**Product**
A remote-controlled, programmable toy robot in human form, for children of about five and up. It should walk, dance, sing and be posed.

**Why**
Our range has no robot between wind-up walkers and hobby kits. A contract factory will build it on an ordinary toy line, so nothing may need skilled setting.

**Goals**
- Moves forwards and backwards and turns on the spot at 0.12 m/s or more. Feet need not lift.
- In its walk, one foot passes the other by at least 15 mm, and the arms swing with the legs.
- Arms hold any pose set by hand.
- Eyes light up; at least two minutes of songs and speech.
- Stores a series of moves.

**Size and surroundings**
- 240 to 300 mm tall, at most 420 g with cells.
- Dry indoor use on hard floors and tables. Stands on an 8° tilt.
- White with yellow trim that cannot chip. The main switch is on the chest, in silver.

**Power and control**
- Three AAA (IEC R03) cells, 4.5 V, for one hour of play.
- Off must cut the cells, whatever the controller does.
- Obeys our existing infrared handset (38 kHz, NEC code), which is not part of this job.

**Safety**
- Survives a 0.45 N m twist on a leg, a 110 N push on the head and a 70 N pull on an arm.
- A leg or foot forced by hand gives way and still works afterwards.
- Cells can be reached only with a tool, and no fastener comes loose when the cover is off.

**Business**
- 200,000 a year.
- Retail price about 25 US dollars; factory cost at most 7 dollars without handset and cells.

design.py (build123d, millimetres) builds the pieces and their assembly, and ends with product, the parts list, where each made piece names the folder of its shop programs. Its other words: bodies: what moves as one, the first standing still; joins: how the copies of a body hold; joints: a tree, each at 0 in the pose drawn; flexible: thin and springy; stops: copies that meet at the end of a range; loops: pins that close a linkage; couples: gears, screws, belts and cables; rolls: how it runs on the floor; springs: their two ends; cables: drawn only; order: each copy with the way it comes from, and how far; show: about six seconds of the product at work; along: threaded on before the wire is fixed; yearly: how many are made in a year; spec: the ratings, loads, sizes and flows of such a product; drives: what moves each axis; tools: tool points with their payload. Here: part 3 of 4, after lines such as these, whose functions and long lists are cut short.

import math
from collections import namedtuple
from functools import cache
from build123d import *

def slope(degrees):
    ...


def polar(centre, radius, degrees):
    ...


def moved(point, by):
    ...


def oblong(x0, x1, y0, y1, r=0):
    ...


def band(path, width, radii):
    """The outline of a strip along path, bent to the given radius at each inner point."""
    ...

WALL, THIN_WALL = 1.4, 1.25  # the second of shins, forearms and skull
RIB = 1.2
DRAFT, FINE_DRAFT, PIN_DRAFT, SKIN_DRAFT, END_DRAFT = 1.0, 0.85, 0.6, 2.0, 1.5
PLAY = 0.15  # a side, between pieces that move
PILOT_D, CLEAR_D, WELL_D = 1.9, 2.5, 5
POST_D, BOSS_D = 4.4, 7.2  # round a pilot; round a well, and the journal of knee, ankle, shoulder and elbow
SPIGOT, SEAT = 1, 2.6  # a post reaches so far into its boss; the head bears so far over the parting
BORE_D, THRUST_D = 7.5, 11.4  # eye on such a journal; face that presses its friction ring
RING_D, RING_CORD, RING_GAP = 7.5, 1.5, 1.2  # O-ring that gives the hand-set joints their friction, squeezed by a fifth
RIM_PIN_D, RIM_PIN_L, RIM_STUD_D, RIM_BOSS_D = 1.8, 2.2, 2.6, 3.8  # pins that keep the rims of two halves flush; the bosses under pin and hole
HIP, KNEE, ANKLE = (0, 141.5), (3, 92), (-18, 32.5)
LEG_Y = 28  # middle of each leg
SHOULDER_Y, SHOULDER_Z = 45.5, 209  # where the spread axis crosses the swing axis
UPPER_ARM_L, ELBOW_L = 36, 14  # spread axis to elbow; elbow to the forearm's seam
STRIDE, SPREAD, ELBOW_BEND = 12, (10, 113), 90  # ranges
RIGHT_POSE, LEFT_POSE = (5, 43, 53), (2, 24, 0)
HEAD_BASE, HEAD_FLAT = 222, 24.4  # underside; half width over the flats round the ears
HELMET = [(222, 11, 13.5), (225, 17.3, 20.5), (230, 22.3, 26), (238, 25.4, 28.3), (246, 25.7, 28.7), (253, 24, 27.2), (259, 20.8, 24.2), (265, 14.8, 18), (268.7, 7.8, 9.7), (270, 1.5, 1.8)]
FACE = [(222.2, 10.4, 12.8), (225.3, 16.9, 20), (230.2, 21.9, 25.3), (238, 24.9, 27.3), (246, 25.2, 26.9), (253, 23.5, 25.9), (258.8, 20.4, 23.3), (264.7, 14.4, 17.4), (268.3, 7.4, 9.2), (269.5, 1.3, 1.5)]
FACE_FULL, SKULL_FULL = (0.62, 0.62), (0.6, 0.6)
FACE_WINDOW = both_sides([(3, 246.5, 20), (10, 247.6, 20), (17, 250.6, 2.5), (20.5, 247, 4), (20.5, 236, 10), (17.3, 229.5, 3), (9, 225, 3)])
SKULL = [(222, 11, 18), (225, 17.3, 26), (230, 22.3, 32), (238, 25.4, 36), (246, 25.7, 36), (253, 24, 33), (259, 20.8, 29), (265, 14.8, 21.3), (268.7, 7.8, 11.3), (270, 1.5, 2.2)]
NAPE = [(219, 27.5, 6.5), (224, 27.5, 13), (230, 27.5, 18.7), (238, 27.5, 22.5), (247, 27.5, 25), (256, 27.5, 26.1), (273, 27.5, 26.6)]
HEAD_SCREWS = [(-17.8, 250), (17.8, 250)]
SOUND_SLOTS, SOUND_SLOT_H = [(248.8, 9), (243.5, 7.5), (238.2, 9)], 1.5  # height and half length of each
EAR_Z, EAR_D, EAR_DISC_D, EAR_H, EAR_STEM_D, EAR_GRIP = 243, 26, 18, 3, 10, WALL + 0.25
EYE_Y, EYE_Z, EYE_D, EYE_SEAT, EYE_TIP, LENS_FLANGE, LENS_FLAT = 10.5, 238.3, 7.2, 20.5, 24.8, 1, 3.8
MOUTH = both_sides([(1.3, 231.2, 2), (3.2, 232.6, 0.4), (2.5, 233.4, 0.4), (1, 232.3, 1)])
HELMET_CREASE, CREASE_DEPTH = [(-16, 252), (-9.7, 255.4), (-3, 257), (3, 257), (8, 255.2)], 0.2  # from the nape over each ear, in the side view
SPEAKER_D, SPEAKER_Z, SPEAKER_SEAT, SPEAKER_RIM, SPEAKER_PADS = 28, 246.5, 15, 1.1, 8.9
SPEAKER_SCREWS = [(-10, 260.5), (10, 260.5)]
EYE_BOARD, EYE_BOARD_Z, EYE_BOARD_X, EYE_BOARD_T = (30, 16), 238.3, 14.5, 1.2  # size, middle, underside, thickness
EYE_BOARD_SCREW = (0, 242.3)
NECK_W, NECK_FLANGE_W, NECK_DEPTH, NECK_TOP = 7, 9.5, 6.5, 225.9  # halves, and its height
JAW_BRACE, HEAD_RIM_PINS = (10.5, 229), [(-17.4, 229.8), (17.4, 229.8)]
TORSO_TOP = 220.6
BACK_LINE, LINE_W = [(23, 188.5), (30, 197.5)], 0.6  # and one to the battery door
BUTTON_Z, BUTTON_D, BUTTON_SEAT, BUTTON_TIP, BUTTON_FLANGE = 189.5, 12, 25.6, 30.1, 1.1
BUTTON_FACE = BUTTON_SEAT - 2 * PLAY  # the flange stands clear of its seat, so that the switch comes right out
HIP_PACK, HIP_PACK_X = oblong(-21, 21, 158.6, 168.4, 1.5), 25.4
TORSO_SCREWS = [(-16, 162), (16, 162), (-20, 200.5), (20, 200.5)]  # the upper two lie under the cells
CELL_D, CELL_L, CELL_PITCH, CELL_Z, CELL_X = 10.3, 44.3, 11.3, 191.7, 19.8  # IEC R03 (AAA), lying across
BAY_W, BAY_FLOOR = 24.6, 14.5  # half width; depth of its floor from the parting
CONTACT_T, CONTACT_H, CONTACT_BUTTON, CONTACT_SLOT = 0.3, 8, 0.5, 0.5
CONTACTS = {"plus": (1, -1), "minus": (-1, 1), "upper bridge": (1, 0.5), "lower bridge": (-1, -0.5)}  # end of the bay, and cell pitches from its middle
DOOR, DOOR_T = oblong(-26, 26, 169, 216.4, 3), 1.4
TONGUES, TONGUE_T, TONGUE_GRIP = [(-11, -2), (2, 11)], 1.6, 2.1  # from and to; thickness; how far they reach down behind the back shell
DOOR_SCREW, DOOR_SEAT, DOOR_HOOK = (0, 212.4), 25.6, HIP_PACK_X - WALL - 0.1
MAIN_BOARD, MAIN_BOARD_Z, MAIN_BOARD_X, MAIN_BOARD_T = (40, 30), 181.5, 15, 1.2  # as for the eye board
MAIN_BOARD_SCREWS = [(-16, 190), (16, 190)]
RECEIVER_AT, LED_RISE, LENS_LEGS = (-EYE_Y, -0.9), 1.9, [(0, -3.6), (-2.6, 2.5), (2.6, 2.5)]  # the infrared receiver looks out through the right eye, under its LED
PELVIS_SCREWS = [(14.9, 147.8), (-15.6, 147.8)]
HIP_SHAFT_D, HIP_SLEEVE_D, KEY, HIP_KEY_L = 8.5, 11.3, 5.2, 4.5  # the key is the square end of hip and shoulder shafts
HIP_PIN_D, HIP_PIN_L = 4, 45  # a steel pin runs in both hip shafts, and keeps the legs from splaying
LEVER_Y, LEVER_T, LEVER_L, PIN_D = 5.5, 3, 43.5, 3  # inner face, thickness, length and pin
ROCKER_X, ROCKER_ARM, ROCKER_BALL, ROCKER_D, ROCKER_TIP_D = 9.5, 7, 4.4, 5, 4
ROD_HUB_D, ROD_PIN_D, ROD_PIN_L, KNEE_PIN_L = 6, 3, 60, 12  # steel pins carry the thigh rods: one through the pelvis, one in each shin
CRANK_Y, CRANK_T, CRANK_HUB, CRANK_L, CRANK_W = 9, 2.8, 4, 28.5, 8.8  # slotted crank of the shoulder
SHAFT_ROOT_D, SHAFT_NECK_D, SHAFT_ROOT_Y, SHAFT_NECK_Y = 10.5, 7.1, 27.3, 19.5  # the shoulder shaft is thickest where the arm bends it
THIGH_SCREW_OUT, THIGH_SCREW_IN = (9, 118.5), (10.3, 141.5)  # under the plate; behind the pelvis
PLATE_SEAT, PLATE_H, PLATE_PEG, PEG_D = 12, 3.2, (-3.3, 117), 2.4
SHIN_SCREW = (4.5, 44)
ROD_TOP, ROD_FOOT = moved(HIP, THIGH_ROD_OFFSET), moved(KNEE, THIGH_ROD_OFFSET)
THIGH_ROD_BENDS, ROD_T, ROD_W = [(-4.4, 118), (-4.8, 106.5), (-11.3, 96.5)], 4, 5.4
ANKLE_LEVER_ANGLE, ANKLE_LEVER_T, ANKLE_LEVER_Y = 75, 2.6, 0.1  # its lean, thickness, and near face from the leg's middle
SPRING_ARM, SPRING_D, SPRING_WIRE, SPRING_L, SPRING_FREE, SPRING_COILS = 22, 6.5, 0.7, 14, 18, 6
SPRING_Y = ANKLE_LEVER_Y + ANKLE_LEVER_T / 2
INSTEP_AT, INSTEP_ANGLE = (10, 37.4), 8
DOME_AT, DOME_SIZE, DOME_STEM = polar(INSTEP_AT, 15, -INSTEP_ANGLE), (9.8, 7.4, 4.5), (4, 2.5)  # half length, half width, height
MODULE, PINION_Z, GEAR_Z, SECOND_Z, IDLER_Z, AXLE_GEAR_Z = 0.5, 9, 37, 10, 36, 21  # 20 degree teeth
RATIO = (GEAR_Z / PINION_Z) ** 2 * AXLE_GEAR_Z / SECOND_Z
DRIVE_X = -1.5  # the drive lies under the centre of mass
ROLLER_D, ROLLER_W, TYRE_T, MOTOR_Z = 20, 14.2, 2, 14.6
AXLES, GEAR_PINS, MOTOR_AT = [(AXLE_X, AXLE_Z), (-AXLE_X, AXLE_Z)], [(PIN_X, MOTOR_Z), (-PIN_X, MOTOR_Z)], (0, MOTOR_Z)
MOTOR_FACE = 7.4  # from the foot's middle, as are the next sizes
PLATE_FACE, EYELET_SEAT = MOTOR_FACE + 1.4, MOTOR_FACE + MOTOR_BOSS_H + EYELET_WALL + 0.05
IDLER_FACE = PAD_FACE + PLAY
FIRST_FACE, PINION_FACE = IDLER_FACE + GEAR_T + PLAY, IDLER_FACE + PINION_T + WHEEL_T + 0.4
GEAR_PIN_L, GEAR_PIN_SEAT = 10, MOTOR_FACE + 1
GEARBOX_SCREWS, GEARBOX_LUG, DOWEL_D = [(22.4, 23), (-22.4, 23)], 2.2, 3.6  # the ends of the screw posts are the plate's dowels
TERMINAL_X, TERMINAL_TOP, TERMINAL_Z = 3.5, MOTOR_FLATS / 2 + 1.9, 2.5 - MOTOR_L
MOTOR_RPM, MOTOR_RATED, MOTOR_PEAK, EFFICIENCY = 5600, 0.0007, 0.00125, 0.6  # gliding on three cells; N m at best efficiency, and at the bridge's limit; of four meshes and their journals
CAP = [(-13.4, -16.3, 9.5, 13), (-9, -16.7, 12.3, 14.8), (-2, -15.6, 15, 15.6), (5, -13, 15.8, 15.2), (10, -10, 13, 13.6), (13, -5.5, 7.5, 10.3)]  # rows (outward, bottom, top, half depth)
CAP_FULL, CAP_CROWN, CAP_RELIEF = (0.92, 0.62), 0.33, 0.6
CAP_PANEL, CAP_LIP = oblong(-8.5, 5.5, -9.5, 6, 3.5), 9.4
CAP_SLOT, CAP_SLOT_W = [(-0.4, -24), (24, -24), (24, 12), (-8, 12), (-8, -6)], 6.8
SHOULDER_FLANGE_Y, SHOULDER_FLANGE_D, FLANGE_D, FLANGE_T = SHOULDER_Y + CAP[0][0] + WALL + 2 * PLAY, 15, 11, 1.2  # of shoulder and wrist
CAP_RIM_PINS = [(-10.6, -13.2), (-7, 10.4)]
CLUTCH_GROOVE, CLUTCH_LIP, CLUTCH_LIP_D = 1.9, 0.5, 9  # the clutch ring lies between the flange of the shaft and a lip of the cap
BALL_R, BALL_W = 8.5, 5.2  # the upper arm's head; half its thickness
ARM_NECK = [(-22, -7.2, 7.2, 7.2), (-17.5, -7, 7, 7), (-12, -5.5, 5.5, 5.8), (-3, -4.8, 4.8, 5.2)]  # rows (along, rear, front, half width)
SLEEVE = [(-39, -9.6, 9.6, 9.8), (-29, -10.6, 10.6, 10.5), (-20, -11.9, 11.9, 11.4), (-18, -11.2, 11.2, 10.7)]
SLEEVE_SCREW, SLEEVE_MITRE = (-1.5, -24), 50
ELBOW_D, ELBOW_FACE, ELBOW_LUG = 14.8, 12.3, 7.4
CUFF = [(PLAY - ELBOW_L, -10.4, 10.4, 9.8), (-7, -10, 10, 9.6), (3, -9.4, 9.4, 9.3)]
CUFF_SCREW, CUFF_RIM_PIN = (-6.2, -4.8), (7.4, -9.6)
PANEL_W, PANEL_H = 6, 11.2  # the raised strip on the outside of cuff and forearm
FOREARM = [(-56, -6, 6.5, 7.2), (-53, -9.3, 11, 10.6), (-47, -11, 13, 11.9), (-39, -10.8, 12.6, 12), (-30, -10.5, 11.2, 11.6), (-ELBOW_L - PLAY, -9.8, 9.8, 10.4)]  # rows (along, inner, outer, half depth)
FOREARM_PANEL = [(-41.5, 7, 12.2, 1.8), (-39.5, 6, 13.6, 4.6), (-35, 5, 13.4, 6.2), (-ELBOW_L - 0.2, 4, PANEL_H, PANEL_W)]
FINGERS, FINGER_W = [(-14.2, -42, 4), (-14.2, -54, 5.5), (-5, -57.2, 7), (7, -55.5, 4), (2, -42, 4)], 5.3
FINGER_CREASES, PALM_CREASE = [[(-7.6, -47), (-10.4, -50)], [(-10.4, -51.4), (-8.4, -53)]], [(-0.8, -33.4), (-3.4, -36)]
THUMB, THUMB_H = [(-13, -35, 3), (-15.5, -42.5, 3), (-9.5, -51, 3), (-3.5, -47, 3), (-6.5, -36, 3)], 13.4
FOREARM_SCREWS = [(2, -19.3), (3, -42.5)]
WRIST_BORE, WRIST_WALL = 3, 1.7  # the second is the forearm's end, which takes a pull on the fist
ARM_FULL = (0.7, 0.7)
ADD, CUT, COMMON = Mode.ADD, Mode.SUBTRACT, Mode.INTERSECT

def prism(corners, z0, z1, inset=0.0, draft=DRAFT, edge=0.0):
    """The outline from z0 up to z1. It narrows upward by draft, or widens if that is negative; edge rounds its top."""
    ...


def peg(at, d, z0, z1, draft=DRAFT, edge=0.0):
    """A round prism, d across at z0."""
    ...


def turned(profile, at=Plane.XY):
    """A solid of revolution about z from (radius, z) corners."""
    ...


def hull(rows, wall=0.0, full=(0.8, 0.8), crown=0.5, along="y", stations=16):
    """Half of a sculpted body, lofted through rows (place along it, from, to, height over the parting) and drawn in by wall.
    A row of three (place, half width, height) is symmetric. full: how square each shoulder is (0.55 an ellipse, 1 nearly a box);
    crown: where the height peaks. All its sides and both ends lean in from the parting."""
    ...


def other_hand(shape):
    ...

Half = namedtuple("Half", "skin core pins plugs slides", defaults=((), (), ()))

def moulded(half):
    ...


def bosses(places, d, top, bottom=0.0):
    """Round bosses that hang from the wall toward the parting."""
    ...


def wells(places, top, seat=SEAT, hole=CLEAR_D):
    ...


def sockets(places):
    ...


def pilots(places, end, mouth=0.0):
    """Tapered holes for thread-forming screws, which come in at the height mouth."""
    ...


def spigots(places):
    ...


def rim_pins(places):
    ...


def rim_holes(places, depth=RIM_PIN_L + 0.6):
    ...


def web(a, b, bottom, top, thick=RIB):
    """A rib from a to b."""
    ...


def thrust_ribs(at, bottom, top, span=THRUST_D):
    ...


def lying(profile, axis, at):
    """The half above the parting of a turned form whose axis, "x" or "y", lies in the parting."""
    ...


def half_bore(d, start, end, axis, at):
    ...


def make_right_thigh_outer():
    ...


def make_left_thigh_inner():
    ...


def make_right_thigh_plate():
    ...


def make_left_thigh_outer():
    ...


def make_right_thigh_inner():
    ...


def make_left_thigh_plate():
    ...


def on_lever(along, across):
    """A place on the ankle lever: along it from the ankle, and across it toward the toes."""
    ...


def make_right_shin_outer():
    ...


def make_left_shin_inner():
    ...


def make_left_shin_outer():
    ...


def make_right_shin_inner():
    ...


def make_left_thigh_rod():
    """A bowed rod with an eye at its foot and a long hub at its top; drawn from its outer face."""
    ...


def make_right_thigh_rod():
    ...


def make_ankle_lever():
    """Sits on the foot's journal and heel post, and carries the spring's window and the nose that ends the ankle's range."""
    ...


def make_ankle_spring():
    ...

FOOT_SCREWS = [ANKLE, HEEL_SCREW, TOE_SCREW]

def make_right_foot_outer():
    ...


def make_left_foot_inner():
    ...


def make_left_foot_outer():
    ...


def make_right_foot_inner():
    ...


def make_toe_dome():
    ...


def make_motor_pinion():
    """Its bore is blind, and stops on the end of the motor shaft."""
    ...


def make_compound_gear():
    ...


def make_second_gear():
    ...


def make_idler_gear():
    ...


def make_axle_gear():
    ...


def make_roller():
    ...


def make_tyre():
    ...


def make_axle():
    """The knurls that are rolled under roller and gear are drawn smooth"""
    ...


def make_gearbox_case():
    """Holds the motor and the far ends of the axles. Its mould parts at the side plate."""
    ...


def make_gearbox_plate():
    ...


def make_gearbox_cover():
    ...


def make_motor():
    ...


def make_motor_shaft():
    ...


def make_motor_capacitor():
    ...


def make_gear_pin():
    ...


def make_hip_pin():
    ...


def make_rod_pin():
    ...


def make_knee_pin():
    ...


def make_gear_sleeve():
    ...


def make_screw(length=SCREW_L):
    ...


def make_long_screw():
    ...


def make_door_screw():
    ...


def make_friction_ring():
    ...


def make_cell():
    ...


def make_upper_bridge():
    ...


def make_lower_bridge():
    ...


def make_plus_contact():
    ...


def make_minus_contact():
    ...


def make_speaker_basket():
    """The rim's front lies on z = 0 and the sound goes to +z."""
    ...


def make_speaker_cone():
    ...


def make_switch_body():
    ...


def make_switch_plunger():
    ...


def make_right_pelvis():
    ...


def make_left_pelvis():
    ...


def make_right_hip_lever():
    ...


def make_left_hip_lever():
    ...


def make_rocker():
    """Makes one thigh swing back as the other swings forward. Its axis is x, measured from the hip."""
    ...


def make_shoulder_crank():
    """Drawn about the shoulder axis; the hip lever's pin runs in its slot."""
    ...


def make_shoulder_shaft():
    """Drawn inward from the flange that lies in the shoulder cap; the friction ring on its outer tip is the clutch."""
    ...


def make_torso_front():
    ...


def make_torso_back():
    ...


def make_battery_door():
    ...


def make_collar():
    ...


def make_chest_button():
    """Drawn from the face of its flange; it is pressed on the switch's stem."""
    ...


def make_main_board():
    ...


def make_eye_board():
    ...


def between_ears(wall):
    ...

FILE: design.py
def jaw_braces():
    """Each closes the bowl under an ear to a triangle, which carries a push on the head to the neck."""
    return [prism(band([(s * y, z) for y, z in ((JAW_BRACE[0], HEAD_BASE), JAW_BRACE, (HEAD_FLAT, JAW_BRACE[1]))], RIB, [0, 2, 0]), 0, 30, draft=-PIN_DRAFT) for s in (-1, 1)]


def head_openings():
    ears = [half_bore(EAR_STEM_D + 0.2, *sorted((s * (HEAD_FLAT - 3), s * (HEAD_FLAT + 1))), "x", (0, EAR_Z)) for s in (-1, 1)]
    return [*ears, prism(oblong(-NECK_W - 0.1, NECK_W + 0.1, HEAD_BASE - 2, HEAD_BASE + 3), 0, NECK_DEPTH + 0.1)]


def helmet_creases(way, floor):
    """A line along each side of the helmet, down to floor; way is 1 on the face and -1 on the skull."""
    line = band([(way * x, z) for x, z in HELMET_CREASE], 0.8, [12] * len(HELMET_CREASE))
    return [(Plane(z_dir=(-1, 0, 0), x_dir=(0, 0, 1), origin=(0, 0, 0)) * prism(line, a, b, draft=0)) - floor for a, b in ((-27, -15), (15, 27))]


@cache
def head_front():
    eyes, board, key = [(s * EYE_Y, EYE_Z) for s in (-1, 1)], EYE_BOARD_X + EYE_BOARD_T, EYE_Z + LENS_FLAT + 0.1 + RIB / 2
    with BuildPart() as skin:
        add(hull(FACE, 0, FACE_FULL, stations=20))
        add(hull(HELMET, 0, FACE_FULL, stations=20) - prism(FACE_WINDOW, 5, 40, draft=-DRAFT))
        add(helmet_creases(1, hull(HELMET, CREASE_DEPTH, FACE_FULL, stations=20)), mode=CUT)
        add(between_ears(0), mode=COMMON)
        add([*(peg(at, EYE_D + PLAY, EYE_SEAT - 1, 30, -FINE_DRAFT) for at in eyes), prism(MOUTH, 22, 30, draft=-FINE_DRAFT)], mode=CUT)
    with BuildPart() as core:
        add(hull(FACE, WALL - 0.2, FACE_FULL, stations=20))
        add(between_ears(WALL), mode=COMMON)
        add([*jaw_braces(), *bosses(HEAD_RIM_PINS, RIM_STUD_D, 30), *bosses(HEAD_SCREWS, POST_D, 30), *bosses(eyes, EYE_D + 2.4, 30, EYE_SEAT), *bosses([EYE_BOARD_SCREW], POST_D + 0.4, 30, board)], mode=CUT)
        add([web((y - 1.5, key), (y + 1.5, key), EYE_SEAT - LENS_FLANGE, 30) for y, z in eyes], mode=CUT)  # against the flat of each lens
        add([*head_openings(), *pilots(HEAD_SCREWS, 15.5), *pilots([EYE_BOARD_SCREW], board + 9, board)])
    return Half(skin.part, core.part, [*spigots(HEAD_SCREWS), *rim_pins(HEAD_RIM_PINS)])


def skull_form(wall):
    return hull(SKULL, wall, SKULL_FULL, stations=20) & hull(NAPE, wall, (0.56, 0.56), stations=10) & between_ears(wall)

@cache
def head_back():
    rim, r = SPEAKER_SEAT - SPEAKER_RIM, SPEAKER_D / 2
    with BuildPart() as skin:
        add(skull_form(0))
        add(helmet_creases(-1, hull(SKULL, CREASE_DEPTH, SKULL_FULL, stations=20)), mode=CUT)
        add([*wells(HEAD_SCREWS, 30), *(prism(oblong(-w, w, z - SOUND_SLOT_H / 2, z + SOUND_SLOT_H / 2, 0.7), 18, 30, draft=-FINE_DRAFT) for z, w in SOUND_SLOTS)], mode=CUT)
    with BuildPart() as core:
        add(skull_form(THIN_WALL))
        add(turned([(r + 0.1, rim + 0.1), (r + 1.2, rim + 0.1), (r + 1.55, 30), (r - 1.45, 30), (r - 1.1, SPEAKER_SEAT), (r + 0.1, SPEAKER_SEAT)], Pos(0, SPEAKER_Z)), mode=CUT)  # speaker seat
        add([*jaw_braces(), *bosses(HEAD_RIM_PINS, RIM_BOSS_D, 30), *bosses(HEAD_SCREWS, BOSS_D, 30), *bosses(SPEAKER_SCREWS, POST_D + 0.4, 30, rim)], mode=CUT)
        add([*head_openings(), *sockets(HEAD_SCREWS), *rim_holes(HEAD_RIM_PINS, 6), *pilots(SPEAKER_SCREWS, rim + 7.2, rim)])
    return Half(skin.part, core.part)


def make_head_front():
    return moulded(head_front())


def make_head_back():
    return moulded(head_back())


def make_speaker_clamp():
    screws = [moved(at, (0, -SPEAKER_Z)) for at in SPEAKER_SCREWS]
    with BuildPart() as clamp:
        with BuildSketch():
            Circle(SPEAKER_D / 2)
            for at in screws:
                SlotCenterPoint((0.85 * at[0], 0.85 * at[1]), at, 5)
            Circle(SPEAKER_D / 2 - 2.1, mode=CUT)
            with Locations(*screws):
                Circle(CLEAR_D / 2, mode=CUT)
        extrude(amount=WALL)
    return clamp.part


def make_ear():
    r, disc, stem, grip = EAR_D / 2, EAR_DISC_D / 2, EAR_STEM_D / 2, EAR_GRIP
    with BuildPart() as ear:
        with BuildSketch(Plane.XZ):
            with BuildLine():
                Polyline((disc, EAR_H - 1.1), (disc + 0.4, EAR_H - 1.1), (disc + 1.1, EAR_H - 0.2), (disc + 1.9, EAR_H - 0.2), (r - 0.1, 0.9), (r, 0), (stem, 0), (stem, -grip), (stem + 1.5, -grip),
                         (stem + 1.5, -grip - 1.1), (stem - RIB, -grip - 1.1), (stem - RIB - 0.1, EAR_H - 1.8), (0, EAR_H - 1.6), (0, EAR_H))
                TangentArc((0, EAR_H), (disc, EAR_H - 1.1), tangent=(1, 0))
            make_face()
        revolve(axis=Axis.Z)
    return ear.part


def make_eye_lens():
    r, high = EYE_D / 2, EYE_TIP - EYE_SEAT
    with BuildPart() as lens:
        with BuildSketch(Plane.XZ):
            with BuildLine():
                Polyline((r - 0.03, high - 1.3), (r, 0), (r + 0.9, 0), (r + 0.9, -LENS_FLANGE), (r - 1.1, -LENS_FLANGE), (r - 1.2, high - 2), (0, high - 1.6), (0, high))
                TangentArc((0, high), (r - 0.03, high - 1.3), tangent=(1, 0))
            make_face()
        revolve(axis=Axis.Z)
        add(prism(oblong(-r, r, LENS_FLAT, 2 * r), -LENS_FLANGE, 0.1, draft=0), mode=CUT)
        foot = EYE_BOARD_X + EYE_BOARD_T + 0.1 - EYE_SEAT
        add(bosses(LENS_LEGS, 1.3, -LENS_FLANGE, foot))  # legs, by which the eye board keeps it in
    return lens.part


# ---------------------------------------------------------------- shoulder cap; x runs outward from the spread axis
@cache
def cap_form(wall):
    flange = SHOULDER_FLANGE_Y - SHOULDER_Y + FLANGE_T
    lip, rib = flange + CLUTCH_GROOVE, RING_D / 2 + RING_GAP + WALL
    with BuildPart() as form:
        add(hull(CAP, wall, CAP_FULL, CAP_CROWN, "x", 12))
        if wall:
            add(prism(CAP_SLOT, 0, CAP_SLOT_W, edge=4.5))
            add([prism(oblong(flange + PLAY, lip + CLUTCH_LIP, -rib, rib), 0, 18, draft=-PIN_DRAFT), *bosses([(0, 0)], BOSS_D, 18)], mode=CUT)
            add(web((0, -18), (0, 18), CAP_SLOT_W + 0.5, 18, 0.9), mode=CUT)  # carries a pull on the arm
            add([half_bore(SHAFT_ROOT_D + PLAY, CAP[0][0] - 1, flange, "x", (0, 0)), half_bore(RING_D + 2 * RING_GAP, flange - 0.5, lip, "x", (0, 0))])
            add(half_bore(CLUTCH_LIP_D, flange, lip + CLUTCH_LIP + 0.5, "x", (0, 0)))
        else:
            raised = hull(CAP, -CAP_RELIEF, CAP_FULL, CAP_CROWN, "x", 12)
            add([raised & prism(CAP_PANEL, 0, 20), raised & prism(oblong(5.8, 20, -20, 20), 0, CAP_LIP)])
    return form.part


@cache
def cap_front():
    with BuildPart() as core:
        add(cap_form(WALL))
        add([*thrust_ribs((0, 0), BALL_W + 0.02, 18), *bosses(CAP_RIM_PINS, RIM_STUD_D, 18)], mode=CUT)
        add(pilots([(0, 0)], 13.5))
    return Half(cap_form(0), core.part, [*spigots([(0, 0)]), *rim_pins(CAP_RIM_PINS)])


@cache
def cap_back():
    with BuildPart() as skin:
        add(cap_form(0))
        add(wells([(0, 0)], 19), mode=CUT)
    with BuildPart() as core:
        add(cap_form(WALL))
        add([*bosses([(0, 0)], THRUST_D, 18, BALL_W + RING_GAP), *bosses(CAP_RIM_PINS, RIM_BOSS_D, 18)], mode=CUT)
        add([*sockets([(0, 0)]), *rim_holes(CAP_RIM_PINS)])
    return Half(skin.part, core.part)


@cache
def make_left_cap_front():
    return moulded(cap_front())


@cache
def make_right_cap_back():
    return moulded(cap_back())


def make_right_cap_front():
    return other_hand(make_left_cap_front())


def make_left_cap_back():
    return other_hand(make_right_cap_back())


# ---------------------------------------------------------------- upper arm; x runs forward, the origin is the spread axis
ELBOW = (0, -UPPER_ARM_L)


def mitred(at, angle, way):
    """What is cut away beyond an elbow, so that it bends forward only."""
    return [moved(at, p) for p in ((-15, 0), (0, 0), (15, way * 15 * slope(angle)), (15, -way * 12), (-15, -way * 12))]


@cache
def upper_arm_form(wall):
    r, w = BALL_R - wall, BALL_W - wall
    with BuildPart() as form:
        add(hull(SLEEVE, wall, ARM_FULL, stations=10))
        add(prism(mitred(ELBOW, SLEEVE_MITRE, 1), -1, 14, -wall, -FINE_DRAFT), mode=CUT)
        add(hull(ARM_NECK, wall, (0.65, 0.65), stations=8))
        add(lying([(0, -w - 1), (r - 2, -w - 1), (r - 0.3, -w + 1.5), (r, 0), (r - 0.3, w - 1.5), (r - 2, w + 1), (0, w + 1)], "x", (0, 0)) & prism(oblong(-w, w, -10, 10), 0, 10, draft=FINE_DRAFT))
        if wall:
            add([peg(ELBOW, ELBOW_D + 0.5, 0, ELBOW_LUG + PLAY), peg(ELBOW, ELBOW_D - 2 * wall, 0, ELBOW_FACE - 1.7), half_bore(BORE_D, -BALL_W - 1, BALL_W + 1, "x", (0, 0))])
            add([*bosses([ELBOW], BOSS_D, 14), web(SLEEVE_SCREW, polar(ELBOW, 10, SLEEVE_MITRE + 3), 0, 14)], mode=CUT)  # the rib backs the elbow's stop
        else:
            e = ELBOW_D / 2
            add(turned([(0, 0), (e + 0.1, 0), (e - 0.1, ELBOW_FACE - 0.8), (e - 0.9, ELBOW_FACE), (4.7, ELBOW_FACE), (4, ELBOW_FACE - 0.6), (2.9, ELBOW_FACE - 0.6), (2.5, ELBOW_FACE - 0.1), (0, ELBOW_FACE - 0.1)], Pos(*ELBOW)))
    return form.part


@cache
def upper_arm_outer():
    with BuildPart() as core:
        add(upper_arm_form(WALL))
        add([*bosses([SLEEVE_SCREW], POST_D, 14), *thrust_ribs(ELBOW, ELBOW_LUG + 0.02, 14, ELBOW_D - WALL)], mode=CUT)
        add(pilots([SLEEVE_SCREW, ELBOW], 9.3))
    return Half(upper_arm_form(0), core.part, spigots([SLEEVE_SCREW, ELBOW]))


@cache
def upper_arm_inner():
    with BuildPart() as skin:
        add(upper_arm_form(0))
        add(wells([SLEEVE_SCREW, ELBOW], 14), mode=CUT)
    with BuildPart() as core:
        add(upper_arm_form(WALL))
        add([*bosses([SLEEVE_SCREW], BOSS_D, 14), *bosses([ELBOW], ELBOW_D - 2, 14, ELBOW_LUG + RING_GAP)], mode=CUT)
        add(sockets([SLEEVE_SCREW, ELBOW]))
    return Half(skin.part, core.part)


@cache
def make_right_upper_arm_outer():
    return moulded(upper_arm_outer())


@cache
def make_left_upper_arm_inner():
    return moulded(upper_arm_inner())


def make_left_upper_arm_outer():
    return other_hand(make_right_upper_arm_outer())


def make_right_upper_arm_inner():
    return other_hand(make_left_upper_arm_inner())


# ---------------------------------------------------------------- elbow piece; the origin is the elbow axis
WRIST_FLANGE = PLAY - ELBOW_L + WALL + 0.25  # the forearm's flange lies behind the cuff's end wall


@cache
def elbow_form(wall, panel=False):
    rib = WRIST_FLANGE + FLANGE_T + PLAY
    with BuildPart() as form:
        add(hull(CUFF, wall, ARM_FULL, stations=6))
        if panel:
            add(prism(oblong(-PANEL_W, PANEL_W, PLAY - ELBOW_L + 0.35, -2), 6, PANEL_H, edge=1.2))
        add(prism(mitred((0, 0), ELBOW_BEND - SLEEVE_MITRE, -1), -1, 14, -wall, -FINE_DRAFT), mode=CUT)
        add(peg((0, 0), ELBOW_D + 0.6 + 2 * wall, ELBOW_LUG - wall, 14, -DRAFT), mode=CUT)  # room for the upper arm's bosses
        add(peg((0, 0), ELBOW_D - 0.2 - 2 * wall, 0, ELBOW_LUG - wall))
        if wall:
            add(prism(oblong(-12, 12, rib, rib + 1.7), 0, 12, draft=-FINE_DRAFT), mode=CUT)
            add([half_bore(RING_D + 0.25, -ELBOW_L - 1, rib - 0.5, "y", (0, 0)), half_bore(RING_D + 2 * RING_GAP, rib - 0.6, rib + 2.4, "y", (0, 0))])
        else:
            add(peg((0, 0), BORE_D, -0.1, 9, -FINE_DRAFT), mode=CUT)
    return form.part


@cache
def elbow_outer():
    with BuildPart() as core:
        add(elbow_form(WALL))
        add([*bosses([CUFF_SCREW], POST_D, 12), *bosses([CUFF_RIM_PIN], RIM_STUD_D, 12)], mode=CUT)
        add(pilots([CUFF_SCREW], 6.1))
    return Half(elbow_form(0, True), core.part, [*spigots([CUFF_SCREW]), *rim_pins([CUFF_RIM_PIN])])


@cache
def elbow_inner():
    with BuildPart() as skin:
        add(elbow_form(0))
        add(wells([CUFF_SCREW], 12), mode=CUT)
    with BuildPart() as core:
        add(elbow_form(WALL))
        add([*bosses([CUFF_SCREW], BOSS_D, 12), *bosses([CUFF_RIM_PIN], RIM_BOSS_D, 12)], mode=CUT)
        add([*sockets([CUFF_SCREW]), *rim_holes([CUFF_RIM_PIN])])
    return Half(skin.part, core.part)


@cache
def make_right_elbow_outer():
    return moulded(elbow_outer())


@cache
def make_left_elbow_inner():
    return moulded(elbow_inner())


def make_left_elbow_outer():
    return other_hand(make_right_elbow_outer())


def make_right_elbow_inner():
    return other_hand(make_left_elbow_inner())


# ---------------------------------------------------------------- forearm with the fist; x runs outward
@cache
def forearm_form(wall):
    r, tip = RING_D / 2, WRIST_FLANGE + FLANGE_T + 2.8
    with BuildPart() as form:
        add(hull(FOREARM, wall, ARM_FULL, stations=14))
        add([prism(FINGERS, 0, FINGER_W - wall, wall, edge=0 if wall else 1.3), prism(FINGERS, 0, 2 * FINGER_W - wall, wall + 1.4, edge=0.6 if wall else 2)])  # two fingers a half
        if wall:
            add(prism(oblong(-12, 12, FOREARM[-1][0] - WRIST_WALL, 0), 0, 14, draft=-END_DRAFT), mode=CUT)
            add([half_bore(WRIST_BORE, -ELBOW_L - 3, tip + 1, "y", (0, 0)), hull([(u, a - 2, b, h) for u, a, b, h in FOREARM_PANEL[1:]], wall, (0.6, 0.92), stations=6)])
            add(web(FOREARM_SCREWS[0], (FOREARM_SCREWS[0][0] + 0.8, -ELBOW_L - 0.8), 0, 14, 2), mode=CUT)  # ties the wrist to the screw
        else:
            add(hull(FOREARM_PANEL, 0, (0.6, 0.92), stations=10))
            add(lying([(0, -ELBOW_L - 1), (r, -ELBOW_L - 1), (r, WRIST_FLANGE), (FLANGE_D / 2, WRIST_FLANGE + 0.05), (FLANGE_D / 2, WRIST_FLANGE + FLANGE_T - 0.05), (r, WRIST_FLANGE + FLANGE_T),
                       (r, tip - 0.9), (r + 0.5, tip - 0.85), (r + 0.5, tip - 0.4), (r, tip), (0, tip)], "y", (0, 0)))  # the bead at its end keeps the friction ring on
    return form.part


@cache
def forearm_front():
    with BuildPart() as skin:
        add(forearm_form(0))
        add(prism(THUMB, 0, THUMB_H, edge=2))
    with BuildPart() as core:
        add(forearm_form(THIN_WALL))
        add(prism(THUMB, 0, THUMB_H - WALL, WALL))
        add(bosses(FOREARM_SCREWS, POST_D, 14), mode=CUT)
        add(pilots(FOREARM_SCREWS, 9))
    return Half(skin.part, core.part, spigots(FOREARM_SCREWS))


@cache
def forearm_back():
    with BuildPart() as skin:
        add(forearm_form(0))
        add(wells(FOREARM_SCREWS, 14), mode=CUT)
        add([web(a, b, 2 * FINGER_W - 0.35, 14, LINE_W) for a, b in FINGER_CREASES], mode=CUT)
        add(web(*PALM_CREASE, 8, 14, LINE_W) - hull(FOREARM, 0.35, ARM_FULL, stations=14), mode=CUT)
    with BuildPart() as core:
        add(forearm_form(THIN_WALL))
        add(bosses(FOREARM_SCREWS, BOSS_D, 14), mode=CUT)
        add(sockets(FOREARM_SCREWS))
    return Half(skin.part, core.part)


@cache
def make_left_forearm_front():
    return moulded(forearm_front())


@cache
def make_right_forearm_back():
    return moulded(forearm_back())


def make_right_forearm_front():
    return other_hand(make_left_forearm_front())


def make_left_forearm_back():
    return other_hand(make_right_forearm_back())


# ---------------------------------------------------------------- places; s is -1 on the right side and 1 on the left
SIDES = {-1: "right", 1: "left"}
FRONT, REAR = Location(Plane((0, 0, 0), (0, 1, 0), (1, 0, 0))), Location(Plane((0, 0, 0), (0, -1, 0), (-1, 0, 0)))
OUTWARD = {s: Location(Plane((0, 0, 0), (-s, 0, 0), (0, s, 0))) for s in SIDES}
SIDE = OUTWARD[-1]
POSE = {-1: RIGHT_POSE, 1: LEFT_POSE}
LEG = {s: Pos(0, s * LEG_Y, 0) * SIDE for s in SIDES}
DRIVE = {s: LEG[s] * Pos(DRIVE_X, 0) for s in SIDES}
SHOULDER = {s: Pos(0, s * SHOULDER_Y, SHOULDER_Z) * Rot(0, -POSE[s][0], 0) for s in SIDES}
SPREAD_ARM = {s: SHOULDER[s] * Rot(s * POSE[s][1], 0, 0) for s in SIDES}
BENT_ARM = {s: SPREAD_ARM[s] * Pos(0, 0, -UPPER_ARM_L) * Rot(0, -POSE[s][2], 0) for s in SIDES}
CAP_AT, FOREARM_AT = ({s: frame[s] * (FRONT if s > 0 else REAR) for s in SIDES} for frame in (SHOULDER, BENT_ARM))
UPPER_ARM_AT, ELBOW_AT = ({s: frame[s] * SIDE for s in SIDES} for frame in (SPREAD_ARM, BENT_ARM))
SHAFT_AT = {s: Pos(0, s * SHOULDER_FLANGE_Y, SHOULDER_Z) * OUTWARD[-s] for s in SIDES}
CLAMP_SEAT = SPEAKER_SEAT - SPEAKER_RIM - WALL


def facing(frame, places, z, way=1):
    """Places in a frame at the height z, seen from its +z side (way 1) or its -z side (way -1)."""
    return [frame * Pos(*at, way * z) * Rot(90 - 90 * way, 0, 0) for at in places]


def contact_at(name):
    end, pitches = CONTACTS[name]
    return REAR * Location(Plane((end * BAY_W, CELL_Z + pitches * CELL_PITCH, CELL_X), (0, -end, 0), (-end, 0, 0)))


def spring_end(s, way):
    return LEG[s] * Pos(*on_lever(SPRING_ARM, way * SPRING_L / 2), -s * SPRING_Y) * Rot(0, 0, ANKLE_LEVER_ANGLE) * Rot(90, 0, 0)


def meshed(phase, at, count, to, other):
    """The turn of the gear at "to" that puts its gap on the tooth of the gear at "at"."""
    way = math.degrees(math.atan2(to[1] - at[1], to[0] - at[0]))
    return way + 180 - (180 - (way - phase) * count) / other


FIRST_PHASE = meshed(0, MOTOR_AT, PINION_Z, GEAR_PINS[1], GEAR_Z)
SECOND_PHASE = meshed(FIRST_PHASE, GEAR_PINS[1], PINION_Z, MOTOR_AT, GEAR_Z)
IDLER_PHASES = [meshed(SECOND_PHASE, MOTOR_AT, SECOND_Z, at, IDLER_Z) for at in GEAR_PINS]
AXLE_PHASES = [meshed(phase, at, IDLER_Z, to, AXLE_GEAR_Z) for phase, at, to in zip(IDLER_PHASES, GEAR_PINS, AXLES)]

SCREWS = {"torso": facing(REAR, TORSO_SCREWS, SEAT), "head": facing(REAR, HEAD_SCREWS, SEAT), "pelvis": facing(SIDE, PELVIS_SCREWS, SEAT, -1), "speaker": facing(REAR, SPEAKER_SCREWS, -CLAMP_SEAT, -1),
          "main board": facing(REAR, MAIN_BOARD_SCREWS, -MAIN_BOARD_X), "eye board": facing(REAR, [EYE_BOARD_SCREW], -EYE_BOARD_X)}
LONG_SCREWS, RINGS = {}, {}
for s, side in SIDES.items():
    LONG_SCREWS |= {f"{side} hip": facing(LEG[s], [HIP], HIP_KEY_L + WALL + RIB, -s), f"{side} gearbox": facing(DRIVE[s], GEARBOX_SCREWS, PLATE_FACE + GEARBOX_LUG)}
    SCREWS |= {f"{side} outer thigh": facing(LEG[s], [THIGH_SCREW_OUT], SEAT, -s), f"{side} inner thigh": facing(LEG[s], [THIGH_SCREW_IN], SEAT, s),
               f"{side} shin": facing(LEG[s], [KNEE, SHIN_SCREW], SEAT, s), f"{side} foot": facing(LEG[s], FOOT_SCREWS, SEAT, s), f"{side} cuff": facing(ELBOW_AT[s], [CUFF_SCREW], SEAT, s),
               f"{side} crank": facing(OUTWARD[-s], [(0, SHOULDER_Z)], -CRANK_Y), f"{side} cap": facing(CAP_AT[s], [(0, 0)], SEAT, -s),
               f"{side} upper arm": facing(UPPER_ARM_AT[s], [SLEEVE_SCREW, ELBOW], SEAT, s), f"{side} forearm": facing(FOREARM_AT[s], FOREARM_SCREWS, SEAT, -s)}
    RINGS |= {f"{side} clutch": facing(SHAFT_AT[s], [(0, 0)], -FLANGE_T - 1), f"{side} spread": facing(CAP_AT[s], [(0, 0)], BALL_W + RING_GAP / 2, -s),
              f"{side} elbow": facing(UPPER_ARM_AT[s], [ELBOW], ELBOW_LUG + RING_GAP / 2, s), f"{side} wrist": facing(BENT_ARM[s], [(0, 0)], WRIST_FLANGE + FLANGE_T + 1)}

if __name__ == "__main__":
    screw, long_screw, ring = make_screw(), make_long_screw(), make_friction_ring()
    cell, ear, lens, dome = make_cell(), make_ear(), make_eye_lens(), make_toe_dome()
    ankle_lever, ankle_spring, knee_pin, shoulder_crank, shaft = make_ankle_lever(), make_ankle_spring(), make_knee_pin(), make_shoulder_crank(), make_shoulder_shaft()
    case, plate, cover, motor, motor_shaft, capacitor = make_gearbox_case(), make_gearbox_plate(), make_gearbox_cover(), make_motor(), make_motor_shaft(), make_motor_capacitor()
    pinion, compound, second, idler, axle_gear = make_motor_pinion(), make_compound_gear(), make_second_gear(), make_idler_gear(), make_axle_gear()
    pin, sleeve, axle, roller, tyre = make_gear_pin(), make_gear_sleeve(), make_axle(), make_roller(), make_tyre()
    assembly = Compound(children=[
        FRONT * make_torso_front(),  # Torso front-1
        REAR * make_torso_back(),  # Torso back-1
        REAR * make_battery_door(),  # Battery door-1
        Pos(0, 0, TORSO_TOP) * make_collar(),  # Collar-1
        FRONT * Pos(0, BUTTON_Z, BUTTON_FACE) * make_chest_button(),  # Chest button-1
        FRONT * Pos(0, MAIN_BOARD_Z, MAIN_BOARD_X) * make_main_board(),  # Main board-1
        FRONT * Pos(0, BUTTON_Z, MAIN_BOARD_X + MAIN_BOARD_T) * make_switch_body(),  # Switch-1
        FRONT * Pos(0, BUTTON_Z, MAIN_BOARD_X + MAIN_BOARD_T) * make_switch_plunger(),  # Switch plunger-1
        contact_at("plus") * make_plus_contact(),  # Plus contact-1
        contact_at("minus") * make_minus_contact(),  # Minus contact-1
        contact_at("upper bridge") * make_upper_bridge(),  # Upper bridge-1
        contact_at("lower bridge") * make_lower_bridge(),  # Lower bridge-1
        *[Pos(-CELL_X, s * (BAY_W - CONTACT_T - CONTACT_BUTTON - CELL_L), CELL_Z + k * CELL_PITCH) * OUTWARD[s] * cell for k, s in ((-1, -1), (0, 1), (1, -1))],  # Cell
        FRONT * make_head_front(),  # Head front-1
        REAR * make_head_back(),  # Head back-1
        *[Pos(0, s * HEAD_FLAT, EAR_Z) * OUTWARD[s] * ear for s in SIDES],  # Ear
        *[FRONT * Pos(s * EYE_Y, EYE_Z, EYE_SEAT) * lens for s in SIDES],  # Eye lens
        FRONT * Pos(0, EYE_BOARD_Z, EYE_BOARD_X) * make_eye_board(),  # Eye board-1
        REAR * Pos(0, SPEAKER_Z, SPEAKER_SEAT) * make_speaker_basket(),  # Speaker-1
        REAR * Pos(0, SPEAKER_Z, SPEAKER_SEAT) * make_speaker_cone(),  # Speaker cone-1
        REAR * Pos(0, SPEAKER_Z, CLAMP_SEAT) * make_speaker_clamp(),  # Speaker clamp-1
        SIDE * make_right_pelvis(),  # Right pelvis-1
        SIDE * make_left_pelvis(),  # Left pelvis-1
        SIDE * Pos(*HIP, LEVER_Y) * make_right_hip_lever(),  # Right hip lever-1
        SIDE * Pos(*HIP, -LEVER_Y) * make_left_hip_lever(),  # Left hip lever-1
        Pos(HIP[0], 0, HIP[1]) * make_rocker(),  # Rocker-1
        SIDE * Pos(*HIP, -HIP_PIN_L / 2) * make_hip_pin(),  # Hip pin-1
        SIDE * Pos(*ROD_TOP, -ROD_PIN_L / 2) * make_rod_pin(),  # Rod pin-1
        LEG[-1] * make_right_thigh_outer(),  # Right thigh outer-1
        LEG[-1] * make_right_thigh_inner(),  # Right thigh inner-1
        LEG[-1] * Pos(0, 0, PLATE_SEAT) * make_right_thigh_plate(),  # Right thigh plate-1
        LEG[-1] * Pos(0, 0, ROD_T / 2) * make_right_thigh_rod(),  # Right thigh rod-1
        LEG[-1] * make_right_shin_outer(),  # Right shin outer-1
        LEG[-1] * make_right_shin_inner(),  # Right shin inner-1
        LEG[-1] * make_right_foot_outer(),  # Right foot outer-1
        LEG[-1] * make_right_foot_inner(),  # Right foot inner-1
        LEG[1] * make_left_thigh_outer(),  # Left thigh outer-1
        LEG[1] * make_left_thigh_inner(),  # Left thigh inner-1
        LEG[1] * Pos(0, 0, -PLATE_SEAT) * make_left_thigh_plate(),  # Left thigh plate-1
        LEG[1] * Pos(0, 0, -ROD_T / 2) * make_left_thigh_rod(),  # Left thigh rod-1
        LEG[1] * make_left_shin_outer(),  # Left shin outer-1
        LEG[1] * make_left_shin_inner(),  # Left shin inner-1
        LEG[1] * make_left_foot_outer(),  # Left foot outer-1
        LEG[1] * make_left_foot_inner(),  # Left foot inner-1
        *[LEG[s] * Pos(*ROD_FOOT, -KNEE_PIN_L / 2) * knee_pin for s in SIDES],  # Knee pin
        *[LEG[s] * Pos(0, 0, -s * SPRING_Y - ANKLE_LEVER_T / 2) * ankle_lever for s in SIDES],  # Ankle lever
        *[spring_end(s, -1) * ankle_spring for s in SIDES],  # Ankle spring
        *[Pos(DOME_AT[0], s * LEG_Y, DOME_AT[1]) * Rot(0, INSTEP_ANGLE, 0) * dome for s in SIDES],  # Toe dome
        *[DRIVE[s] * case for s in SIDES],  # Gearbox case
        *[DRIVE[s] * plate for s in SIDES],  # Gearbox plate
        *[DRIVE[s] * Pos(0, 0, PLATE_FACE) * cover for s in SIDES],  # Gearbox cover
        *[DRIVE[s] * Pos(*MOTOR_AT, MOTOR_FACE) * motor for s in SIDES],  # Motor
        *[DRIVE[s] * Pos(*MOTOR_AT, MOTOR_FACE) * motor_shaft for s in SIDES],  # Motor shaft
        *[DRIVE[s] * Pos(0, MOTOR_Z + TERMINAL_TOP, MOTOR_FACE + TERMINAL_Z) * Rot(-90, 0, 0) * capacitor for s in SIDES],  # Motor capacitor
        *[DRIVE[s] * Pos(*MOTOR_AT, PINION_FACE) * pinion for s in SIDES],  # Motor pinion
        *[DRIVE[s] * Pos(*GEAR_PINS[1], FIRST_FACE) * Rot(0, 0, FIRST_PHASE) * compound for s in SIDES],  # Compound gear
        *[DRIVE[s] * Pos(*MOTOR_AT, IDLER_FACE) * Rot(0, 0, SECOND_PHASE) * second for s in SIDES],  # Second gear
        *[DRIVE[s] * Pos(*MOTOR_AT, EYELET_SEAT) * sleeve for s in SIDES],  # Gear sleeve
        *[DRIVE[s] * Pos(*at, IDLER_FACE) * Rot(0, 0, phase) * idler for s in SIDES for at, phase in zip(GEAR_PINS, IDLER_PHASES)],  # Idler gear
        *[DRIVE[s] * Pos(*at, IDLER_FACE) * Rot(0, 0, phase) * axle_gear for s in SIDES for at, phase in zip(AXLES, AXLE_PHASES)],  # Axle gear
        *[DRIVE[s] * Pos(*at, GEAR_PIN_SEAT) * pin for s in SIDES for at in GEAR_PINS],  # Gear pin
        *[DRIVE[s] * Pos(*at) * axle for s in SIDES for at in AXLES],  # Axle
        *[DRIVE[s] * Pos(*at) * roller for s in SIDES for at in AXLES],  # Roller
        *[DRIVE[s] * Pos(*at) * tyre for s in SIDES for at in AXLES],  # Tyre
        *[Pos(0, s * CRANK_Y, SHOULDER_Z) * OUTWARD[s] * shoulder_crank for s in SIDES],  # Shoulder crank
        *[SHAFT_AT[s] * shaft for s in SIDES],  # Shoulder shaft
        CAP_AT[-1] * make_right_cap_front(),  # Right cap front-1
        CAP_AT[-1] * make_right_cap_back(),  # Right cap back-1
        UPPER_ARM_AT[-1] * make_right_upper_arm_outer(),  # Right upper arm outer-1
        UPPER_ARM_AT[-1] * make_right_upper_arm_inner(),  # Right upper arm inner-1
        ELBOW_AT[-1] * make_right_elbow_outer(),  # Right elbow outer-1
        ELBOW_AT[-1] * make_right_elbow_inner(),  # Right elbow inner-1
        FOREARM_AT[-1] * make_right_forearm_front(),  # Right forearm front-1
        FOREARM_AT[-1] * make_right_forearm_back(),  # Right forearm back-1
        CAP_AT[1] * make_left_cap_front(),  # Left cap front-1
        CAP_AT[1] * make_left_cap_back(),  # Left cap back-1
        UPPER_ARM_AT[1] * make_left_upper_arm_outer(),  # Left upper arm outer-1
        UPPER_ARM_AT[1] * make_left_upper_arm_inner(),  # Left upper arm inner-1
        ELBOW_AT[1] * make_left_elbow_outer(),  # Left elbow outer-1
        ELBOW_AT[1] * make_left_elbow_inner(),  # Left elbow inner-1
        FOREARM_AT[1] * make_left_forearm_front(),  # Left forearm front-1

        FOREARM_AT[1] * make_left_forearm_back(),  # Left forearm back-1
        *[place * ring for places in RINGS.values() for place in places],  # Friction ring
        *[place * screw for places in SCREWS.values() for place in places],  # Screw
        *[place * long_screw for places in LONG_SCREWS.values() for place in places],  # Long screw
        REAR * Pos(*DOOR_SCREW, DOOR_SEAT + WALL) * make_door_screw(),  # Door screw-1
    ])


# ---------------------------------------------------------------- the product
def numbered(name, groups):
    """The names of the copies in each group, counted through all groups."""
    count = iter(range(1, 100))
    return {group: [f"{name}-{next(count)}" for place in places] for group, places in groups.items()}


def spot(frame, at=(0, 0), z=0.0):
    return [round(v, 3) for v in (frame * Pos(*at, z)).position]


def way(frame, x=0, y=0, z=1):
    return [round(v, 5) for v in (frame * Pos(x, y, z)).position - frame.position]


def made(material, finish, *names):
    return {name: {"folder": name.lower().replace(" ", "_"), "material": material, "finish": finish} for name in names}


def handed(*names):
    return [f"{side.title()} {name}" for side in SIDES.values() for name in names]


def put(copies, towards=None, travel=30):
    step = {"put": [copies] if isinstance(copies, str) else copies}
    return step | {"from": towards, "travel": travel} if towards else step


def aside(name, *steps):
    return {"group": name, "steps": list(steps)}


screws, rings = numbered("Screw", SCREWS) | numbered("Long screw", LONG_SCREWS), numbered("Friction ring", RINGS)
CONTACT_COPIES = ["Plus contact-1", "Minus contact-1", "Upper bridge-1", "Lower bridge-1"]
FORWARD, BACKWARD, RIGHT, LEFT, UP, DOWN = [1, 0, 0], [-1, 0, 0], [0, -1, 0], [0, 1, 0], [0, 0, 1], [0, 0, -1]
ROCKER_RATIO = round(math.degrees(math.asin(-ROCKER_X * slope(STRIDE) / ROCKER_ARM)) / STRIDE, 3)


def naming(s):
    """For one side: its name, and the copies of handed pieces, of those with one or two a side, and of screws or rings."""
    side, n = SIDES[s], 1 if s < 0 else 2
    return (side, lambda *names: [f"{side.title()} {name}-1" for name in names], lambda *names: [f"{name}-{n}" for name in names],
            lambda name: [f"{name}-{2 * n - 1}", f"{name}-{2 * n}"], lambda table, *groups: [copy for group in groups for copy in table[f"{side} {group}"]])


def hinge(side, name, on, moves, at, axis, **more):
    return {"name": f"{side} {name}", "type": "hinge", "on": on if on == "torso" else f"{side} {on}", "moves": f"{side} {moves}", "at": at, "axis": axis, **more}


def foot_drive(s):
    side, own, one, two, its = naming(s)
    idlers, axle_gears, axles, rollers, tyres = map(two, ("Idler gear", "Axle gear", "Axle", "Roller", "Tyre"))
    pinion, first, second, plate = one("Motor pinion", "Compound gear", "Second gear", "Gearbox plate")
    turning = {"motor": (MOTOR_AT, one("Motor shaft", "Motor pinion")), "first gear": (GEAR_PINS[1], [first]), "second gear": (MOTOR_AT, [second])}
    for k, end in enumerate(("front", "rear")):
        turning |= {f"{end} idler": (GEAR_PINS[k], [idlers[k]]), f"{end} roller": (AXLES[k], [axles[k], rollers[k], tyres[k], axle_gears[k]])}
    train = [("front idler", "front roller", AXLE_GEAR_Z / IDLER_Z, idlers[0], axle_gears[0]), ("second gear", "front idler", IDLER_Z / SECOND_Z, second, idlers[0]),
             ("rear idler", "second gear", SECOND_Z / IDLER_Z, idlers[1], second), ("rear roller", "rear idler", IDLER_Z / AXLE_GEAR_Z, axle_gears[1], idlers[1]),
             ("first gear", "second gear", GEAR_Z / PINION_Z, first, second), ("motor", "first gear", GEAR_Z / PINION_Z, pinion, first)]
    return {
        "bodies": [(f"{side} {name}", copies) for name, (centre, copies) in turning.items()],
        "joints": [hinge(side, name, "foot", name, spot(DRIVE[s], centre), LEFT) for name, (centre, copies) in turning.items()],
        "couples": [{"follows": f"{side} {follows}", "drive": f"{side} {drive}", "ratio": -ratio, "between": pair} for follows, drive, ratio, *pair in train],
        "drives": [{"joint": f"{side} front roller", "by": one("Motor", "Motor shaft"), "rated": round(MOTOR_RATED * RATIO * EFFICIENCY, 3), "peak": round(MOTOR_PEAK * RATIO * EFFICIENCY, 3), "speed": round(6 * MOTOR_RPM / RATIO)}],
        "wheels": [[f"{side} front roller", tyres[0]], [f"{side} rear roller", tyres[1]]],
        "joins": [[*one("Motor pinion", "Motor shaft"), "press"], [*one("Motor capacitor", "Motor"), "solder"], *([pin, plate, "press"] for pin in one("Gear sleeve") + two("Gear pin")),
                  *([a, b, "press"] for pair in ((rollers, axles), (axle_gears, axles), (tyres, rollers)) for a, b in zip(*pair))],
        "order": [aside(f"{side} motor", put(one("Motor", "Motor shaft")), put(one("Motor capacitor"), UP, 10)),
                  aside(f"{side} plate", put(plate), put(one("Gear sleeve"), LEFT, 10), put(two("Gear pin"), RIGHT, 10)),
                  *(aside(f"{side} wheel {k + 1}", put(rollers[k]), put(tyres[k], RIGHT), put(axles[k], LEFT)) for k in range(2)),
                  aside(f"{side} gearbox", put(one("Gearbox case")), *(put(f"@{side} {unit}", RIGHT, 40) for unit in ("motor", "wheel 1", "wheel 2", "plate")),
                        *(put(copies, RIGHT) for copies in (axle_gears, idlers, second, first, pinion, one("Gearbox cover"), its(screws, "gearbox"))))]}


def leg(s):
    side, own, one, two, its = naming(s)
    at, outside, inside = (lambda point: spot(LEG[s], point)), [0, s, 0], [0, -s, 0]
    links = {"thigh": own("thigh outer", "thigh inner", "thigh plate", "hip lever") + its(screws, "hip", "outer thigh", "inner thigh") + (["Hip pin-1"] if s < 0 else []), "thigh rod": own("thigh rod"),
             "shin": own("shin outer", "shin inner") + one("Knee pin", "Ankle spring") + its(screws, "shin"),
             "foot": own("foot outer", "foot inner") + one("Toe dome", "Ankle lever", "Gearbox case", "Gearbox plate", "Gearbox cover", "Gear sleeve", "Motor", "Motor capacitor") + two("Gear pin") + its(screws, "foot", "gearbox")}
    halves = (own("shin outer"), own("thigh outer"), one("Ankle lever"), one("Ankle spring"), one("Knee pin"), own("thigh rod"), own("thigh inner"), own("shin inner"), own("foot inner"))
    return {
        "bodies": [(f"{side} {name}", copies) for name, copies in links.items()],
        # The feet move the hips, and the drag of their gears holds them
        "joints": [hinge(side, "hip", "torso", "thigh", at(HIP), RIGHT, range=[-STRIDE, STRIDE], holds_by="load"), hinge(side, "thigh rod", "torso", "thigh rod", at(ROD_TOP), RIGHT),
                   hinge(side, "knee", "thigh", "shin", at(KNEE), RIGHT), hinge(side, "ankle", "shin", "foot", at(ANKLE), RIGHT, range=[-STRIDE, STRIDE], lifted=True)],
        "loops": [{"between": [f"{side} thigh rod", f"{side} shin"], "at": at(ROD_FOOT), "axis": RIGHT}],
        "springs": [{"copy": one("Ankle spring")[0], "from": [f"{side} shin", spot(spring_end(s, -1))], "to": [f"{side} foot", spot(spring_end(s, 1))], "window": True}],
        "stops": [{"joint": f"{side} {joint}", "at": end, "between": pair} for joint, pair in (("hip", own("thigh inner", "thigh rod")), ("ankle", one("Ankle lever") + own("shin outer"))) for end in (-STRIDE, STRIDE)],
        "order": [aside(f"{side} leg", put(own("foot outer")), *(put(copies, inside, 45) for copies in (f"@{side} gearbox", one("Toe dome"), *halves, its(screws, "inner thigh", "shin", "foot"))),
                        put(its(screws, "outer thigh"), outside), put(own("thigh plate"), outside))]}


def arm(s):
    side, own, one, two, its = naming(s)
    shoulder, elbow = spot(SHOULDER[s]), spot(BENT_ARM[s])
    spread, bend = [angle - POSE[s][1] for angle in SPREAD], [-POSE[s][2], ELBOW_BEND - POSE[s][2]]
    inner, outer, under, before, behind = way(ELBOW_AT[s], z=s), way(ELBOW_AT[s], z=-s), way(FOREARM_AT[s], z=-s), way(CAP_AT[s], z=s), way(CAP_AT[s], z=-s)
    links = {"shoulder": one("Shoulder shaft", "Shoulder crank") + its(screws, "crank") + its(rings, "clutch"), "cap": own("cap front", "cap back") + its(screws, "cap") + its(rings, "spread"),
             "upper arm": own("upper arm outer", "upper arm inner") + its(screws, "upper arm") + its(rings, "elbow"), "elbow": own("elbow outer", "elbow inner") + its(screws, "cuff"),
             "forearm": own("forearm front", "forearm back") + its(screws, "forearm") + its(rings, "wrist")}
    return {
        "bodies": [(f"{side} {name}", copies) for name, copies in links.items()],
        "joints": [hinge(side, "shoulder", "torso", "shoulder", shoulder, RIGHT), hinge(side, "arm lift", "shoulder", "cap", shoulder, RIGHT, holds_by=its(rings, "clutch") + own("cap front")),
                   hinge(side, "arm spread", "cap", "upper arm", shoulder, way(SHOULDER[s], s, 0, 0), range=spread, holds_by=its(rings, "spread") + own("upper arm outer")),
                   hinge(side, "elbow", "upper arm", "elbow", elbow, way(ELBOW_AT[s]), range=bend, holds_by=its(rings, "elbow") + own("elbow inner")),
                   hinge(side, "wrist", "elbow", "forearm", elbow, way(BENT_ARM[s]), holds_by=its(rings, "wrist") + own("elbow outer"))],
        "loops": [{"between": [f"{side} shoulder", f"{side} thigh"], "type": "slot", "along": UP, "at": [HIP[0], s * (CRANK_Y + CRANK_T / 2), HIP[1] + LEVER_L], "axis": RIGHT}],
        "stops": [{"joint": f"{side} arm spread", "at": end, "between": own(half, "cap front")} for end, half in zip(spread, ("upper arm inner", "upper arm outer"))] + [
            {"joint": f"{side} elbow", "at": end, "between": own("upper arm outer", "elbow outer")} for end in bend],
        "order": [aside(f"{side} clutch", put(one("Shoulder shaft")), put(its(rings, "clutch"), [0, s, 0], 10)),
                  aside(f"{side} arm", put(own("forearm front")), put(own("forearm back"), under), put(its(screws, "forearm"), under), put(its(rings, "wrist"), way(BENT_ARM[s]), 10),
                        put(own("elbow outer"), outer), put(own("elbow inner"), inner), put(its(screws, "cuff"), inner), put(own("upper arm outer"), outer), put(its(rings, "elbow"), inner), put(own("upper arm inner"), inner),
                        put(its(screws, "upper arm"), inner), put(own("cap front"), before, 40), put(f"@{side} clutch", behind), put(its(rings, "spread"), behind), put(own("cap back"), behind, 40),
                        put(its(screws, "cap"), behind), put(one("Shoulder crank"), [0, -s, 0]), put(its(screws, "crank"), [0, -s, 0]))]}


def of_limbs(key):
    return [entry for s in SIDES for limb in (foot_drive, leg, arm) for entry in limb(s).get(key, ())]


def swung_in(s):
    """An arm's crank is hooked over its lever's pin, and the arm is swung about that pin into the chest's jaws."""
    return {"put": [f"@{SIDES[s]} arm"], "turn": {"at": [HIP[0], 0, HIP[1] + LEVER_L], "axis": RIGHT, "angle": 25}, "path": [[0, s * 4, 0], [-60, 0, 0]]}


# The chest lies face down as the nest for pelvis, legs and arms. Every plug is pushed straight into an open shell: the motors' and the neck leads' once the legs are in,
# the cells' with the back lying beside the chest, and the two in the head with the face held before the neck. A motor's plug is passed through the window of the loose
# inner thigh, and its leads are laid into the groove of the pelvis as the leg goes on.
# Gears and axles are greased; the order lists neither that nor the leads
order = [
    *of_limbs("order"),
    aside("left hip", put("Left pelvis-1"), put("Left hip lever-1", RIGHT, 40)),
    aside("legs", put("Right pelvis-1"), put("Right hip lever-1", LEFT, 40), put("Hip pin-1", LEFT, 40), put("Rocker-1", LEFT), put("@left hip", LEFT, 40), put(screws["pelvis"], LEFT), put("Rod pin-1", LEFT, 60),
          *(step for s, side in SIDES.items() for step in (put(f"@{side} leg", [0, s, 0], 40), put(screws[f"{side} hip"], [0, s, 0])))),
    aside("main board", put("Main board-1"), put(["Switch-1", "Switch plunger-1"], FORWARD, 10), put("Chest button-1", FORWARD, 10)),
    aside("back", put("Torso back-1"), put(CONTACT_COPIES, BACKWARD)),
    aside("face", put("Head front-1"), put(["Eye lens-1", "Eye lens-2"], BACKWARD), put("Eye board-1", BACKWARD), put(screws["eye board"], BACKWARD), put(["Ear-1", "Ear-2"], BACKWARD)),
    aside("skull", put("Head back-1"), put(["Speaker-1", "Speaker cone-1"], FORWARD), put("Speaker clamp-1", FORWARD), put(screws["speaker"], FORWARD)),
    put("Torso front-1"), put("@main board", BACKWARD, 40), put(screws["main board"], BACKWARD), put("@legs", BACKWARD, 90), *map(swung_in, SIDES),
    put("@back", BACKWARD, 60), put(screws["torso"], BACKWARD, 40), put("Collar-1", UP), put("@skull", UP), put("@face", FORWARD, 50), put(screws["head"], BACKWARD, 40),
    put(["Cell-1", "Cell-2", "Cell-3"], BACKWARD),
    {"put": ["Battery door-1"], "turn": {"at": [-HIP_PACK_X, 0, DOOR[0][1]], "axis": RIGHT, "angle": 8}, "path": [[-0.4, 0, TONGUE_GRIP], [-30, 0, 0]]}, put("Door screw-1", BACKWARD)]


def lead(colour, d, *route):
    """A wire through points (body, x, y, z); at each it runs the way from the point before to the next."""
    points = [Vector(point[1:]) for point in route]
    ways = [((p - before).normalized() if k else Vector()) + ((after - p).normalized() if k < len(points) - 1 else Vector()) for k, (before, p, after) in enumerate(zip([None, *points], points, [*points[1:], None]))]
    return {"d": d, "finish": f"{colour} plastic", "through": [[point[0], [round(v, 2) for v in p], [round(v, 3) for v in w.normalized()]] for point, p, w in zip(route, points, ways)]}


def on_torso(*points):
    return [("torso", *point) for point in points]


def plug(socket, pin, face=MAIN_BOARD_X, middle=MAIN_BOARD_Z):
    """A wire's end in its plug, and where it leaves the plug; pin is counted from the socket's middle."""
    y, z = polar(moved(socket.at, (0, middle)), pin * socket.pitch, socket.turn)
    return on_torso((face - 1.5, y, z), (face - socket.height + 1, y, z))
